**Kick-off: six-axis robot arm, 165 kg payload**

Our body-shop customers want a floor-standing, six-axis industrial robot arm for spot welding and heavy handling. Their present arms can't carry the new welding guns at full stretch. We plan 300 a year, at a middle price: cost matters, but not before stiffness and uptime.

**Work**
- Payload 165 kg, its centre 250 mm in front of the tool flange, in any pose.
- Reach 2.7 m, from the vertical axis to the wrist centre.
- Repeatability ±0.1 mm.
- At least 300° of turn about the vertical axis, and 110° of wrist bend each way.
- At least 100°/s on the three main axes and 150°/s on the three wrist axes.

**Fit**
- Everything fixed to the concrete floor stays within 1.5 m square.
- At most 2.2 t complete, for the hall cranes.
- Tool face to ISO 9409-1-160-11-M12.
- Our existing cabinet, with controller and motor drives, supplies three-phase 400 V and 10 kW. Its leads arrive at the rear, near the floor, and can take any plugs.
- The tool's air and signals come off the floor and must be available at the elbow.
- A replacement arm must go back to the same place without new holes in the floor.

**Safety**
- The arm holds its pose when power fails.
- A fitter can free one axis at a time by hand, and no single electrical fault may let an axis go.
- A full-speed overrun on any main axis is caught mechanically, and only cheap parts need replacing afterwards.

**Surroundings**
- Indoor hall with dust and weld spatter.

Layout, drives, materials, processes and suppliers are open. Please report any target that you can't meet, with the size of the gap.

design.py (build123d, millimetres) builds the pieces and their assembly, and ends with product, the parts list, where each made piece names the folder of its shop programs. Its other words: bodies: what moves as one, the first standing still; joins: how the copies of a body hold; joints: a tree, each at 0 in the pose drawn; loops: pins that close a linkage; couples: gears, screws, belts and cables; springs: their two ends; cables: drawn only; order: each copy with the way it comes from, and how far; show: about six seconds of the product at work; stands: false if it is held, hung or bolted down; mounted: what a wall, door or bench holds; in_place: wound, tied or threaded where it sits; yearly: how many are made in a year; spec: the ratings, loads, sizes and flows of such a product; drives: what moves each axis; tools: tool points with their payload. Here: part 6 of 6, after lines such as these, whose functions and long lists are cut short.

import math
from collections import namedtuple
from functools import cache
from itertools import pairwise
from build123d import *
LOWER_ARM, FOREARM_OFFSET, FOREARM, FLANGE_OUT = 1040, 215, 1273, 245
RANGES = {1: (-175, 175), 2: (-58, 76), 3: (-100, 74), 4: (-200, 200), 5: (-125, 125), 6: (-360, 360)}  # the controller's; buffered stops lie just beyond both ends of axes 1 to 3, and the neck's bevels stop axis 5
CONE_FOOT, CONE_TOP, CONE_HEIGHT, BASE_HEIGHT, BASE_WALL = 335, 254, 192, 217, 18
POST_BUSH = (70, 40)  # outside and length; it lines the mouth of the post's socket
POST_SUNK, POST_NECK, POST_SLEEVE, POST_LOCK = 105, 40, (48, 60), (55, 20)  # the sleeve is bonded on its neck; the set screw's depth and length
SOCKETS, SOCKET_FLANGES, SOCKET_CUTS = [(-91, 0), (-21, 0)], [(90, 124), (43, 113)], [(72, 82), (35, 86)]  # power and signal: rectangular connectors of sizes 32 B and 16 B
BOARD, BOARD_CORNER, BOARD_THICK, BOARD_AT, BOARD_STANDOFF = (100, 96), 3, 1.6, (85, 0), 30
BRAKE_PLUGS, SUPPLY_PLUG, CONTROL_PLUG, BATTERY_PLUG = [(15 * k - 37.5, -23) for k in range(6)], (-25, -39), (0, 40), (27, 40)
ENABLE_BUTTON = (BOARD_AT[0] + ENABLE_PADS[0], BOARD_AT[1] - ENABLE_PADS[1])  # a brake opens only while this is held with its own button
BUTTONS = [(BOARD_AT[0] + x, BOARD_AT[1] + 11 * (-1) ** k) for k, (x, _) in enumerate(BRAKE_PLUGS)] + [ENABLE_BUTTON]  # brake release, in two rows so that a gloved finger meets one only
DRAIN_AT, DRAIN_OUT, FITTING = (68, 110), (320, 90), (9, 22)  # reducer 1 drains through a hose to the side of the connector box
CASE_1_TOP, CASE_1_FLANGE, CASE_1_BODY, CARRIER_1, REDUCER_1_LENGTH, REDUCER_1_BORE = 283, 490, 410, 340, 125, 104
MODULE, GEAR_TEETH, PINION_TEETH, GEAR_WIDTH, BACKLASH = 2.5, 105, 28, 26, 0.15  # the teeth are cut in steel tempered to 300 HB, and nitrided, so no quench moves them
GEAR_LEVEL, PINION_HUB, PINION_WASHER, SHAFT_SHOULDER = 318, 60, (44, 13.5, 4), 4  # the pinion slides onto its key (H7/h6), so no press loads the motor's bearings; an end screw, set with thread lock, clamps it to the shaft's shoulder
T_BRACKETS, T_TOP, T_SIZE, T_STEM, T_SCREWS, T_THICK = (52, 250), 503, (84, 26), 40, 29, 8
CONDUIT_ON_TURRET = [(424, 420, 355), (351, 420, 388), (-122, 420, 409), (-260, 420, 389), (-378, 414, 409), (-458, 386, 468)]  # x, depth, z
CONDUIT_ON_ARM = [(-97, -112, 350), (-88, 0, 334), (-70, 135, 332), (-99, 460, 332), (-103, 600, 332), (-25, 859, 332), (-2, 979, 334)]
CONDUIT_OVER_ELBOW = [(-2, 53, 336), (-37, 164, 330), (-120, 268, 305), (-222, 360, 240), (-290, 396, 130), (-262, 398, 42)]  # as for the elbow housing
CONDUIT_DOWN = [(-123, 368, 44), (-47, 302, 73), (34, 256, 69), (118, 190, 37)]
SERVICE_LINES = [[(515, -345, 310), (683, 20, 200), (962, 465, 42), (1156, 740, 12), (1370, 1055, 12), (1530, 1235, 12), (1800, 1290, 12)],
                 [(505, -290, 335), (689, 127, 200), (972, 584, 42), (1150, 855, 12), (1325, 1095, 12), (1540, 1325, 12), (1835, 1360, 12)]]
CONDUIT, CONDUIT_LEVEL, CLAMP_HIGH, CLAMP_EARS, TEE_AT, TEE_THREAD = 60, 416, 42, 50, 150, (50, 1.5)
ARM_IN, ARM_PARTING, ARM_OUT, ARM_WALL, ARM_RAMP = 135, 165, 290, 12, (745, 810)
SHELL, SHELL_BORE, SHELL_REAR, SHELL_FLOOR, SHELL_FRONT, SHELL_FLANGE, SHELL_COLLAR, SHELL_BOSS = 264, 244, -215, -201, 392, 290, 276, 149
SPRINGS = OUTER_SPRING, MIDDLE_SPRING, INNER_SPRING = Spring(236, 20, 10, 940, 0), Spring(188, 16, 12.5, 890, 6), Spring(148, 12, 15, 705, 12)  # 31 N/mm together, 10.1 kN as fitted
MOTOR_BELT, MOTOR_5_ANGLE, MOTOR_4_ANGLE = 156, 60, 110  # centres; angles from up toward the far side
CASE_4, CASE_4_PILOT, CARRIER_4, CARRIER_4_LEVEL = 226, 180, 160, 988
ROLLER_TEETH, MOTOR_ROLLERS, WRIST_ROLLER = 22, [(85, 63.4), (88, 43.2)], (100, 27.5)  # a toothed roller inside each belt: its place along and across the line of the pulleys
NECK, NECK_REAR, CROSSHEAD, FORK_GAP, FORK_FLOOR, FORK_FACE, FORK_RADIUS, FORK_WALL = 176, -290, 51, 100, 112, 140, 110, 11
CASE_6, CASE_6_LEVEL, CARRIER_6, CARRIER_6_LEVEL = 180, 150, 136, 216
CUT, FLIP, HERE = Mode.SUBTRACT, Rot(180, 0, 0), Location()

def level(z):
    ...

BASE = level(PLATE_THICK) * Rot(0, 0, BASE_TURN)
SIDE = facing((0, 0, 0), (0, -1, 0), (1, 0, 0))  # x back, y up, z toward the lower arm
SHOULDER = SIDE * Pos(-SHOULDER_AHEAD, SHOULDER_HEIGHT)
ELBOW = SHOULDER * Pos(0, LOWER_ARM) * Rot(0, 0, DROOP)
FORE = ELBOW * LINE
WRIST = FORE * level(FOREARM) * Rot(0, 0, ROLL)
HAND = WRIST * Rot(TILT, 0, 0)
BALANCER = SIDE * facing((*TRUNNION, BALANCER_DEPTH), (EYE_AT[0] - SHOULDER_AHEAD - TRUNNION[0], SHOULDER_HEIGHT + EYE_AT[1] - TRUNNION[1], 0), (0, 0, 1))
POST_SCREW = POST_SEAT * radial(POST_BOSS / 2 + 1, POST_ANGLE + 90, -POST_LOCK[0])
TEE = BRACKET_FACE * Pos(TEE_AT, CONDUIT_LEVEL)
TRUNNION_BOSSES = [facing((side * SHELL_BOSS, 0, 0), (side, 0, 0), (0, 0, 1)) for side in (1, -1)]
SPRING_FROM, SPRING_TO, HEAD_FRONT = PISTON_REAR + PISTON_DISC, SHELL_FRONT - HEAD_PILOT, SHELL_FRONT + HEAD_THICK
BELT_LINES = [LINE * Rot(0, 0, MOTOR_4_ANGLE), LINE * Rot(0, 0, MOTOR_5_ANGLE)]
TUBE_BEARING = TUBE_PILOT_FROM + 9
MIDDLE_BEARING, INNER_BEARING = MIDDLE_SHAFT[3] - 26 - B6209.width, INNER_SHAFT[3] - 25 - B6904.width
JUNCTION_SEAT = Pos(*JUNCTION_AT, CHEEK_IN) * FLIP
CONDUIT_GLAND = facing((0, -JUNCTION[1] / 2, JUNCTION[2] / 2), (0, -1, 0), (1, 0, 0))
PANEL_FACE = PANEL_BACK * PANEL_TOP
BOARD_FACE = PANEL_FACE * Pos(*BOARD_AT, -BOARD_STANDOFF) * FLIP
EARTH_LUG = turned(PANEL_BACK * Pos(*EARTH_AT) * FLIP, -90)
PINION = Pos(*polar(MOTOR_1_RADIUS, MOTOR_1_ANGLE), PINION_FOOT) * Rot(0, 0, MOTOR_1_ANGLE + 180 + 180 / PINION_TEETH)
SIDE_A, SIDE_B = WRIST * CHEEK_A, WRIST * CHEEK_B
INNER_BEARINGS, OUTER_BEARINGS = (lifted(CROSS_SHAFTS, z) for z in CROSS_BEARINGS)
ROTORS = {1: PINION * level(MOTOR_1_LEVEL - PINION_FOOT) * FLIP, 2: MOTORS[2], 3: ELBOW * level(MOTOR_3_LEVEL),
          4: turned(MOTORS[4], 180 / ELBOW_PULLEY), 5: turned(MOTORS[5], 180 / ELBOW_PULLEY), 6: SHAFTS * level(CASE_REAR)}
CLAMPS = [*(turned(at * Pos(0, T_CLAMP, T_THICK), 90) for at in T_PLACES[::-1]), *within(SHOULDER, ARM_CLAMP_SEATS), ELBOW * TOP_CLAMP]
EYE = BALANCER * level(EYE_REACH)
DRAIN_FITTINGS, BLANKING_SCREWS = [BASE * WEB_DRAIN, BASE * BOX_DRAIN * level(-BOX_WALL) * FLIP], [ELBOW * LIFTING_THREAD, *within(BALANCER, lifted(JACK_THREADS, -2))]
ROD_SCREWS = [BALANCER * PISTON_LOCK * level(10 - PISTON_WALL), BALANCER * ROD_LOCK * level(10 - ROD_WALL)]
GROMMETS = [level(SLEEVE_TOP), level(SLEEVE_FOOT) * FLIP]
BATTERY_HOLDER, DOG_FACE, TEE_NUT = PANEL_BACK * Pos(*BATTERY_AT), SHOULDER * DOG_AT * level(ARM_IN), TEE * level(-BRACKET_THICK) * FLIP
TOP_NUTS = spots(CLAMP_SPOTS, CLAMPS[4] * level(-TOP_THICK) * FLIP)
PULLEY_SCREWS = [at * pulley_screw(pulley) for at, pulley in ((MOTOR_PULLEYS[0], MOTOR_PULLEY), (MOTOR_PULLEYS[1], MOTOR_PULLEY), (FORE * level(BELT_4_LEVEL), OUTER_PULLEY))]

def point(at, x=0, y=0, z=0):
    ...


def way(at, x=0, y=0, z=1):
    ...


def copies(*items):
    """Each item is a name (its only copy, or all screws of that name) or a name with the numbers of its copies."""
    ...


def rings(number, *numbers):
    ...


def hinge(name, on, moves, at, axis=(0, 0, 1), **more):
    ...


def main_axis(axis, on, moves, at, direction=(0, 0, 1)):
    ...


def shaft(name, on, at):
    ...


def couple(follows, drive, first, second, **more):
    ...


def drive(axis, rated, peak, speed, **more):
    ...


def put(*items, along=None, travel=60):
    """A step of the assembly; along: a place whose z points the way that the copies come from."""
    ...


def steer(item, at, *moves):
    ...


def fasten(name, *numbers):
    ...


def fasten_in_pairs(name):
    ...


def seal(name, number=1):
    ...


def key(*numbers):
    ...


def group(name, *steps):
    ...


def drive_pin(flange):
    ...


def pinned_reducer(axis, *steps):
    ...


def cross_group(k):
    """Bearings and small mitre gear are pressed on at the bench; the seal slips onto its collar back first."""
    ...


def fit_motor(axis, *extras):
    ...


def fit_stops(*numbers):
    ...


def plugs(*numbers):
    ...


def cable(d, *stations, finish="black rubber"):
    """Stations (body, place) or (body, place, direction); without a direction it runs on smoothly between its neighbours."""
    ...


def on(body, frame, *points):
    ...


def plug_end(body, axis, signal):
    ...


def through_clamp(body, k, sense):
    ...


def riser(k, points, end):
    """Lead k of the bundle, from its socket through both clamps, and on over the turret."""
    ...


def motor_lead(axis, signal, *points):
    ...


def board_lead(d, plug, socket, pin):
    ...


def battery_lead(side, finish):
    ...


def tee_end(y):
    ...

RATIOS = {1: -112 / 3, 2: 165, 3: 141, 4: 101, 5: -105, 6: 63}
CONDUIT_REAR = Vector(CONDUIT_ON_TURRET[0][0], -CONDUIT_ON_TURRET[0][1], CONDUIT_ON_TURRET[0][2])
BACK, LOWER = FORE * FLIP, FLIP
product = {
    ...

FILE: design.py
    "joints": [
        main_axis(1, "base", "turret", level(CASE_1_TOP)), main_axis(2, "turret", "lower arm", SHOULDER * level(ARM_IN)), main_axis(3, "lower arm", "forearm", ELBOW * level(ARM_PARTING)),
        main_axis(4, "forearm", "wrist", FORE * level(CARRIER_4_LEVEL)), main_axis(5, "wrist", "hand", WRIST, (1, 0, 0)), main_axis(6, "hand", "flange", HAND * level(CARRIER_6_LEVEL)),
        hinge("balancer", "turret", "balancer", BALANCER, (1, 0, 0), range=[-19, 23]),
        {"name": "balancer rod", "type": "slide", "on": "balancer", "moves": "balancer rod", "at": point(BALANCER, z=SHELL_FRONT), "axis": way(BALANCER), "range": [-2, 274]},
        shaft("centre gear", "turret", level(GEAR_LEVEL)), shaft("rotor 1", "turret", PINION), shaft("rotor 2", "turret", ROTORS[2]), shaft("rotor 3", "forearm", ROTORS[3]),
        shaft("outer shaft", "forearm", FORE * level(TUBE_BEARING)), shaft("rotor 4", "forearm", ROTORS[4]),
        shaft("stub shaft", "wrist", SIDE_A * level(FORK_GAP)), shaft("cross shaft 1", "wrist", INNER_BEARINGS[0]), shaft("middle shaft", "wrist", BACK * level(-MIDDLE_BEARING)), shaft("rotor 5", "forearm", ROTORS[5]),
        shaft("cross shaft 4", "hand", INNER_BEARINGS[3]), shaft("cross shaft 3", "hand", INNER_BEARINGS[2]), shaft("cross shaft 2", "wrist", INNER_BEARINGS[1]),
        shaft("inner shaft", "wrist", BACK * level(-INNER_BEARING))],
    "loops": [{"between": ["balancer rod", "lower arm"], "at": point(EYE), "axis": way(SIDE)}],
    "springs": [{"copy": name, "from": ["balancer rod", point(BALANCER, z=SPRING_FROM + spring.step)], "to": ["balancer", point(BALANCER, z=SPRING_TO - spring.step)]}
                for name, spring in zip(copies("Outer spring", "Middle spring", "Inner spring"), SPRINGS)],
    # The wrist's shafts run inside each other: motor 5 also turns once with axis 4, and motor 6 once with axis 4 and once with axis 5.
    "couples": [
        couple("centre gear", "axis 1", "Reducer 1 input", "Reducer 1 carrier", ratio=RATIOS[1], unit=True), couple("rotor 1", "centre gear", "Pinion", "Centre gear", ratio=-GEAR_TEETH / PINION_TEETH),
        couple("rotor 2", "axis 2", "Reducer 2 input", "Reducer 2 carrier", ratio=RATIOS[2], unit=True), couple("rotor 3", "axis 3", "Reducer 3 input", "Reducer 3 carrier", ratio=RATIOS[3], unit=True),
        couple("outer shaft", "axis 4", "Reducer 4 input", "Reducer 4 carrier", ratio=RATIOS[4], unit=True), couple("rotor 4", "outer shaft", "Motor pulley", "Outer shaft pulley", belt="Long motor belt-1"),
        couple("stub shaft", "axis 5", "Reducer 5 input", "Reducer 5 carrier", ratio=RATIOS[5], unit=True), couple("cross shaft 1", "stub shaft", "Wrist pulley", ("Wrist pulley", 2), belt="Wrist belt-1"),
        couple("middle shaft", "cross shaft 1", "Middle shaft mitre gear", "Large mitre gear", ratio=-1), couple("rotor 5", "middle shaft", ("Motor pulley", 2), "Middle shaft pulley", belt="Motor belt-1"),
        couple("cross shaft 4", "axis 6", "Reducer 6 input", "Reducer 6 carrier", ratio=RATIOS[6], unit=True), couple("cross shaft 3", "cross shaft 4", ("Small mitre gear", 3), ("Small mitre gear", 4), ratio=-1),
        couple("cross shaft 2", "cross shaft 3", ("Wrist pulley", 3), ("Wrist pulley", 4), belt="Wrist belt-2"), couple("inner shaft", "cross shaft 2", "Small mitre gear", ("Small mitre gear", 2), ratio=-1)],
    # Weight and payload ask up to 10,000 N m of axis 2. The balancer's springs (10.1 kN upright, 18.6 kN at full lean) leave the drive
    # at most 5,650 N m forward and 5,900 back, in any pose, empty or with the payload's centre 250 from the flange; axis 3 then holds 4,650 at most.
    "drives": [drive(1, 3900, 9800, 130), drive(2, 6400, 12200, 110), drive(3, 4900, 9800, 130), drive(4, 1100, 2200, 175),
               drive(5, 1000, 2000, 170, **{"with": "axis 4"}), drive(6, 600, 1200, 280, **{"with": "axis 4"})],
    "tools": [{"on": "Tool flange-1", "at": point(HAND, z=FLANGE_OUT), "payload_kg": 165}],
    # Rails, all from the cabinet, which is left out; its two-channel stop circuit cuts the drives and the 24 V of the brakes,
    # which a key switch gives back for the release buttons.
    #   3 x 400 V from each of six drives -> power socket -> 70 A contacts, 4 x 6 mm2 and an M40 plug to motor 1 (21 A, 52 A peak) and to motors 2 and 3 (26 A, 65 A peak);
    #     40 A contacts, 4 x 2.5 mm2 and an M23 plug (10 A, 25 A peak) to motors 4 to 6.
    #   24 V, 5 A -> signal socket -> fuse on the brake board -> six brakes (1 A on axes 1 to 3, 0.6 A on axes 4 to 6), in a pair of each power lead.
    #     A low-side transistor switches each brake, from the controller's line or from its release button under the guard, which carries 1.6 mA; a 33 V suppressor
    #     across the coil lets its current die at once, so the brake closes in its rated time. A common high-side transistor, worked by the controller's enable line or by
    #     the enable button, lies in series, so no one fault opens a brake. The controller reads each leg back, and drops the 24 V if one conducts uncalled.
    #   5 V, 0.15 A from each drive -> signal socket -> signal lead -> encoder; the thermistor's pair runs in the same lead.
    #     Six encoders with screens, six brake lines, six read-back lines, the enable line and the 24 V take 57 of the signal socket's 72 contacts.
    #   3.6 V, 0.3 mA from the battery -> brake board -> signal leads -> the six encoders' turn counters.
    #   Earth, 16 mm2: the cabinet's conductor goes on the earth screw, which is the stud; a wire joins it to the power socket, and each motor is earthed through its power lead.
    # Motors 1 and 2 have their own leads from the base; those of motors 3 to 6 run as two trunks through the conduit to the junction box. There is no fan.
    # The bundle is clamped in the base and on the deck; the 1.05 m between them take axis 1's twist at 170 degrees a metre.
    # The tool's air and signals run on from the two service lines, inside the conduit, to the outlets on the junction box.
    "cables": [
        cable(CONDUIT, *(("turret", (x, -s, z)) for x, s, z in CONDUIT_ON_TURRET[:2]), through_clamp("turret", 0, 1), ("turret", point(TEE, z=T_THICK + CLAMP_HIGH), [-1, 0, 0]), through_clamp("turret", 1, 1),
              *(("turret", (x, -s, z)) for x, s, z in CONDUIT_ON_TURRET[2:]), *on("lower arm", SHOULDER, *CONDUIT_ON_ARM[:3]), through_clamp("lower arm", 2, 1), *on("lower arm", SHOULDER, *CONDUIT_ON_ARM[3:5]),
              through_clamp("lower arm", 3, 1), *on("lower arm", SHOULDER, *CONDUIT_ON_ARM[5:]), *on("forearm", ELBOW, *CONDUIT_OVER_ELBOW), through_clamp("forearm", 4, 1), *on("forearm", ELBOW, *CONDUIT_DOWN),
              ("forearm", point(ELBOW * JUNCTION_SEAT * CONDUIT_GLAND), way(ELBOW * JUNCTION_SEAT * CONDUIT_GLAND, z=-1))),
        *(cable(22, ("turret", tuple(CONDUIT_REAR + (0, 13 - 26 * k, 0))), *on("base", HERE, *line)) for k, line in enumerate(SERVICE_LINES)),
        riser(0, [(22, 26, 510)], plug_end("turret", 1, 0)), riser(1, [(-12, 0, 480), (50, 30, 570)], plug_end("turret", 1, 1)),
        riser(2, [(-26, 40, 490), (-80, 132, 610), (-196, 154, 690)], plug_end("turret", 2, 0)), riser(3, [(-45, 20, 470), (-85, 135, 570), (-190, 200, 655)], plug_end("turret", 2, 1)),
        riser(4, [(43, -16, 465), (84, -47, 487), (163, -117, 448), (155, -253, 408)], tee_end(-8.5)), riser(5, [(32, -36, 458), (111, -80, 452), (179, -160, 411), (176, -250, 421)], tee_end(12)),
        cable(10, ("base", point(DRAIN_FITTINGS[0], z=4), way(DRAIN_FITTINGS[0])), ("base", point(DRAIN_FITTINGS[0], z=FITTING[1]), way(DRAIN_FITTINGS[0])), *on("base", BASE, (20, 85, 58), (120, 95, 88)),
              ("base", point(BASE, CONE_TOP + 8, 66, DRAIN_OUT[1]), way(BASE, 1, 0, 0)), *(("base", point(DRAIN_FITTINGS[1], z=z), way(DRAIN_FITTINGS[1], z=-1)) for z in (FITTING[1], 4)), finish="white plastic"),
        motor_lead(3, 0, (125, -140, 0), (45, -150, -55)), motor_lead(3, 1, (95, -112, 14), (0, -120, -40)),
        motor_lead(4, 0, (150, 40, -150), (90, 135, -228)), motor_lead(4, 1, (125, 60, -140), (80, 165, -228)),
        motor_lead(5, 0, (155, 120, -150), (90, 262, -218)), motor_lead(5, 1, (125, 140, -140), (80, 295, -218)),
        motor_lead(6, 0), motor_lead(6, 1),
        *(board_lead(3, plug, 0, (-8, 25 - 5 * k)) for k, plug in enumerate(BRAKE_PLUGS)), board_lead(5, SUPPLY_PLUG, 1, (8, 24)), board_lead(6, CONTROL_PLUG, 1, (8, -14)),
        battery_lead(-1.25, "red plastic"), battery_lead(1.25, "black plastic"),
        cable(6, ("base", point(EARTH_LUG, 24, 0, 4.5), way(EARTH_LUG, 1, 0, 0)), *on("base", PANEL_FACE, (14, -3, -34), (-28, 14, -60)), ("base", point(PANEL_FACE, SOCKETS[0][0] + 26, 20, -24), way(PANEL_FACE)), finish="green plastic"),
        *(cable(1.6, ("base", point(PANEL_FACE, x + side, y, -19)), ("base", point(PANEL_FACE, x + side, y if (x, y) == ENABLE_BUTTON else BOARD_AT[1], -BOARD_STANDOFF)), finish="red plastic")
          for x, y in BUTTONS for side in (-2, 2))],
    "order": [
        put("Floor plate"), put(("Anchor", *range(1, 7)), along=HERE), put("Dowel", "Diamond pin", along=HERE),
        group("sleeve", put("Cable sleeve"), put("Sleeve O-ring", along=LOWER, travel=24)),
        group("post", put("Stop post"), put("Post sleeve", along=HERE, travel=POST_SLEEVE[1] + 4)),
        group("base", put("Base"), put("@sleeve", along=HERE), *(put(("Drain fitting", k), along=at, travel=12) for k, at in enumerate(DRAIN_FITTINGS, 1)), plugs(15),
              put("Post bush", along=HERE, travel=POST_BUSH[1] + 4), put("@post", along=HERE, travel=POST_SUNK + 4), put("Post screw", along=BASE * POST_SCREW, travel=40)),
        pinned_reducer(1, put("Centre gear", along=HERE), fasten("Gear screw"), seal("Case 1 O-ring"), seal("Carrier 1 O-ring")),
        group("column", put("@reducer 1"), put("Turret", along=HERE, travel=120), fasten("Case 1 screw"), put("@base", along=LOWER, travel=260), fasten("Carrier 1 screw"),
              put("Sleeve seal", along=HERE, travel=30), *(put(("Sleeve grommet", k), along=at, travel=16) for k, at in enumerate(GROMMETS, 1)),
              put("Base clamp", along=LOWER), fasten("Base clamp screw"), put("Deck clamp", along=HERE), fasten("Deck clamp screw")),
        put("@column", along=HERE), *(put(("Foot washer", k, k + 1), along=HERE, travel=20) for k in (1, 3, 5, 7)), *fasten_in_pairs("Foot bolt"),
        group("panel", put("Connector panel"), put(("Standoff", 1, 2, 3, 4), along=PANEL_FACE, travel=35), put(("Guard standoff", 1, 2), along=BOARD_FACE, travel=20),
              put("Power socket", "Signal socket", along=PANEL_FACE, travel=30), fasten("Socket screw"),
              put(("Brake release button", *range(1, len(BUTTONS) + 1)), along=BOARD_FACE, travel=25), put(("Button nut", *range(1, len(BUTTONS) + 1)), along=PANEL_FACE, travel=12),
              put("Earth lug", along=EARTH_LUG), fasten("Earth screw"), put("Earth nut", along=PANEL_FACE, travel=30), put("Battery holder", along=BOARD_FACE), fasten("Battery screw"), put("Encoder battery", along=BOARD_FACE),
              put("Brake board", along=BOARD_FACE), fasten("Board screw")),
        # The panel is wired in front of the box and then pushed home; the service loop takes up the leads, and gives them back when battery or fuse is changed.
        put("Panel gasket", along=PANEL_FACE), put("@panel", along=PANEL_FACE, travel=150), fasten("Panel screw"), put("Button guard", along=PANEL_FACE), fasten("Guard screw"),
        *fit_motor(1, put("Pinion", along=LOWER, travel=80), put("Pinion washer", along=LOWER, travel=24), fasten("Pinion screw")), plugs(1, 2), plugs(3),
        pinned_reducer(2, seal("Case 2 O-ring"), seal("Carrier 2 O-ring")), put("@reducer 2", along=SIDE, travel=120), fasten("Case 2 screw"), *fit_motor(2), *fit_stops(1, 2),
        group("dog", put("Stop dog"), put("Dog dowel", along=SIDE, travel=25)),
        pinned_reducer(3, seal("Case 3 O-ring"), seal("Carrier 3 O-ring")),
        group("lower arm", put("@reducer 3"), put("Lower arm", along=SIDE, travel=150), fasten("Case 3 screw"), put("@dog", along=SIDE * FLIP), fasten("Dog screw"),
              put(("Arm cover", 1, 2), along=SIDE * FLIP), fasten("Arm cover screw"), plugs(4, 5, 6)),
        put("@lower arm", along=SIDE, travel=80), fasten("Carrier 2 screw"),
        group("piston", put("Piston"), put("Piston bush", along=BALANCER * FLIP), put("Piston rod", along=BALANCER, travel=70), put("Rod set screw", along=ROD_SCREWS[0], travel=32)),
        group("head", put("Balancer head"), put("Head bush", along=BALANCER)),

        group("balancer", put("Balancer shell"), *(put(("Trunnion bush", k + 1), along=BALANCER * at) for k, at in enumerate(TRUNNION_BOSSES)), put("Guide rod", along=BALANCER * FLIP, travel=390),
              put("@piston", along=BALANCER, travel=570), *(put(f"{name} spring", along=BALANCER, travel=600) for name in ("Inner", "Middle", "Outer")), put("@head", along=BALANCER, travel=90),
              fasten("Head screw"), put("Rod end", along=BALANCER, travel=100), put(("Rod set screw", 2), along=ROD_SCREWS[1], travel=14), put(("Blanking screw", 2, 3), along=BALANCER * FLIP, travel=18)),
        # The springs press with 10.1 kN as fitted: a press holds the head down for its screws, and two M12 jack screws in place of the blanking screws lift the piston 6 mm for the eye pin.
        put("@balancer", along=BALANCER * FLIP, travel=650), put("Trunnion pin", along=SIDE), fasten("Outer trunnion screw"), put(("Trunnion pin", 2), along=SIDE * FLIP), fasten("Inner trunnion screw"),
        put("Eye spacer", along=HERE, travel=110), put("Eye pin", along=SIDE, travel=160), fasten("Eye pin screw"), put("Eye sleeve", along=SIDE * FLIP, travel=44), fasten("Eye clamp screw"),
        group("elbow", put("Elbow housing"), *fit_stops(3, 4), put("Blanking screw", along=SIDE), put("Top bracket", along=SIDE, travel=180), fasten("Top bracket screw"),
              put(("Conduit clamp", 5), along=CLAMPS[4]), fasten("Top clamp screw"), put(("Top clamp nut", 1, 2), along=TOP_NUTS[0], travel=12)),
        put("@elbow", along=SIDE * FLIP), fasten("Carrier 3 screw"), *fit_motor(3),
        *(cross_group(k) for k in (1, 2, 3, 4)), group("stub shaft", put("Stub shaft"), key(15)),
        pinned_reducer(4, put("Case 4 seal", "Input 4 seal", along=BACK, travel=20), put(("Input 4 seal", 2), along=FORE, travel=20), plugs(11), plugs(12)),
        pinned_reducer(5, put("Case 5 seal", along=SIDE_A, travel=20), plugs(13)), pinned_reducer(6, plugs(14)),
        group("hand", put("Tilt housing"), put("@cross shaft 4", along=HAND, travel=150), put(("Bore circlip", 4), along=HAND), put(*rings(6012, 1), along=SIDE_B), put("Tilt seal", along=SIDE_B), plugs(9), plugs(10),
              put("Case 6 O-ring", along=HAND, travel=20), put("@reducer 6", along=HAND, travel=70), fasten("Case 6 screw"), put("Tool flange", along=HAND), fasten("Flange screw"),
              put("Carrier 5 O-ring", "Carrier 5 inner O-ring", along=SIDE_A, travel=20), put("@reducer 5", along=SIDE_A), fasten("Carrier 5 screw"), seal("Case 5 O-ring")),
        group("trunnion", put("Wrist trunnion"), put("Trunnion O-ring", along=SIDE_A, travel=50), put("@cross shaft 3", along=SIDE_B, travel=110), put(("Bore circlip", 3), along=SIDE_B)),
        group("inner shaft", put("Inner shaft"), put(*rings(6904, 1), along=FORE), put("Mitre shim", along=FORE), key(5, 6), put("Small mitre gear", along=FORE)),
        group("long shafts", put("Middle shaft"), put(*rings(6209, 1), along=FORE), put("Middle shaft shim", along=FORE), key(4), put("Middle shaft mitre gear", along=FORE),
              put("@inner shaft", along=FORE, travel=833), put("Coupling", along=BACK, travel=90)),
        group("outer shaft", put("Outer shaft"), key(2)),
        group("forearm", put("Wrist body"), plugs(7), plugs(8), put("@cross shaft 1", along=SIDE_A, travel=130), put("Bore circlip", along=SIDE_A), steer("Large mitre gear", WRIST, (38, 0, 0), (0, 0, -200)),
              put("Mitre washer", along=SIDE_B, travel=180), put("Mitre screw", along=SIDE_B, travel=200), put("@cross shaft 2", along=SIDE_B, travel=140), put(("Bore circlip", 2), along=SIDE_B),
              # The trunnion centres the hand; reducer 5's case floats in its pilot until then, and is screwed tight last.
              steer("@hand", WRIST, (5, 0, 0), (0, 0, 320)), put("@trunnion", along=SIDE_B, travel=140), fasten("Wrist trunnion screw"), fasten("Case 5 screw"),
              put("@stub shaft", along=SIDE_A, travel=80), put("Input 5 seal", along=SIDE_A), key(16),
              # Each belt drops over the pulley whose flange lies under it; the other pulley and the roller then slide into its teeth.
              *(step for k, (side, name) in enumerate(((SIDE_A, "Lower"), (SIDE_B, "Upper")), 1) for step in (
                  put(("Wrist pulley", 2 * k - 1), along=side), put(("Wrist belt", k), along=side), put(("Wrist pulley", 2 * k), along=side), put(("Shaft circlip", 2 * k - 1, 2 * k), along=side),
                  put(("Wrist roller", k), along=side), put(("Wrist roller screw", k), along=side), put(("Wrist gasket", k), along=side), put(("Wrist cover", k), along=side), fasten(f"{name} cover screw"))),
              put("@long shafts", along=BACK, travel=140), put("Neck circlip", along=BACK, travel=813), put("Carrier 4 O-ring", along=BACK, travel=793), put("@reducer 4", along=BACK, travel=793),
              fasten("Carrier 4 screw"), put("@outer shaft", along=BACK, travel=733), put("Case 4 O-ring", along=BACK, travel=693), put("Forearm", along=BACK, travel=693), *fasten_in_pairs("Case 4 screw"),
              drive_pin("forearm"), put(*rings(6013, 1), along=BACK, travel=120), put("Forearm circlip", along=BACK, travel=120), key(1), put("Outer shaft pulley", along=BACK, travel=100),
              put(("Pulley set screw", 3), along=PULLEY_SCREWS[2], travel=14), put(*rings(6809, 1), along=BACK), key(3)),
        put("@forearm", along=FORE, travel=120), *fasten_in_pairs("Forearm screw"),
        # The endless belts go in limp through motor 6's seat while it is still empty, each round its shaft. The middle pulley and the rollers follow,
        # and the motors' pulleys, which have no flanges, slide into the slack loops; then the rollers are set.
        *({**put(name), "in_place": "threaded"} for name in ("Long motor belt", "Motor belt")), put("Middle shaft pulley", along=BACK), put("Middle shaft circlip", along=BACK),
        *(steer(name, ELBOW * line, (MOTOR_BELT - x, -side * y, 0), (0, 0, -100)) for name, line, (x, y), side in zip(("Long roller", "Short roller"), BELT_LINES, MOTOR_ROLLERS, (1, -1))),
        put(("Roller washer", 1, 2), along=BACK, travel=10), fasten("Motor roller screw"),
        *(step for k in (1, 2) for step in fit_motor(3 + k, put(("Motor pulley", k), along=FORE), put(("Pulley set screw", k), along=PULLEY_SCREWS[k - 1], travel=14))),
        *fit_motor(6), put("Belt gasket", along=SIDE * FLIP), put("Belt cover", along=SIDE * FLIP), fasten("Belt cover screw"),
        put(("Drain plug", 1, 2), along=FORE, travel=110), put("Keel gasket", along=FORE, travel=20), put("Keel cover", along=FORE, travel=20), fasten("Keel cover screw"),
        put("Junction box", along=SIDE * FLIP), fasten("Junction box screw"), put("Junction box lid", along=SIDE * FLIP), fasten("Junction lid screw"),
        put("Air outlet", "Tool socket", along=SIDE * FLIP, travel=12), put("Rating plate", along=SIDE), fasten("Rating plate screw"), put(("T bracket", 1, 2), along=SIDE), fasten("T bracket screw"), put("Conduit tee", along=SIDE), put("Tee nut", along=TEE_NUT, travel=14),
        put(("Conduit clamp", 1, 2, 3, 4), along=SIDE), fasten("Turret clamp screw"), fasten("Arm clamp screw")],
    "show": [
        {"move": {"axis 1": 25, "axis 2": 38, "axis 3": -28, "axis 4": 80, "axis 5": 0, "axis 6": 90}, "seconds": 1.6},
        {"move": {"axis 1": 50, "axis 2": 46, "axis 3": -22, "axis 5": -14, "axis 6": 180}, "seconds": 1},
        {"move": {"axis 1": -45, "axis 2": -28, "axis 3": -10, "axis 4": 20, "axis 5": -105, "axis 6": -190}, "seconds": 2},
        {"move": {f"axis {axis}": 0 for axis in RANGES}, "seconds": 1.6}],
    "stands": False,
    "mounted": copies("Floor plate", ("Anchor", *range(1, 7))),
    "spec": {"grams": 1_700_000,
             "volts": 400, "watts": 10000, "mates": [["Tool flange-1", "PCD 160"]]},
}
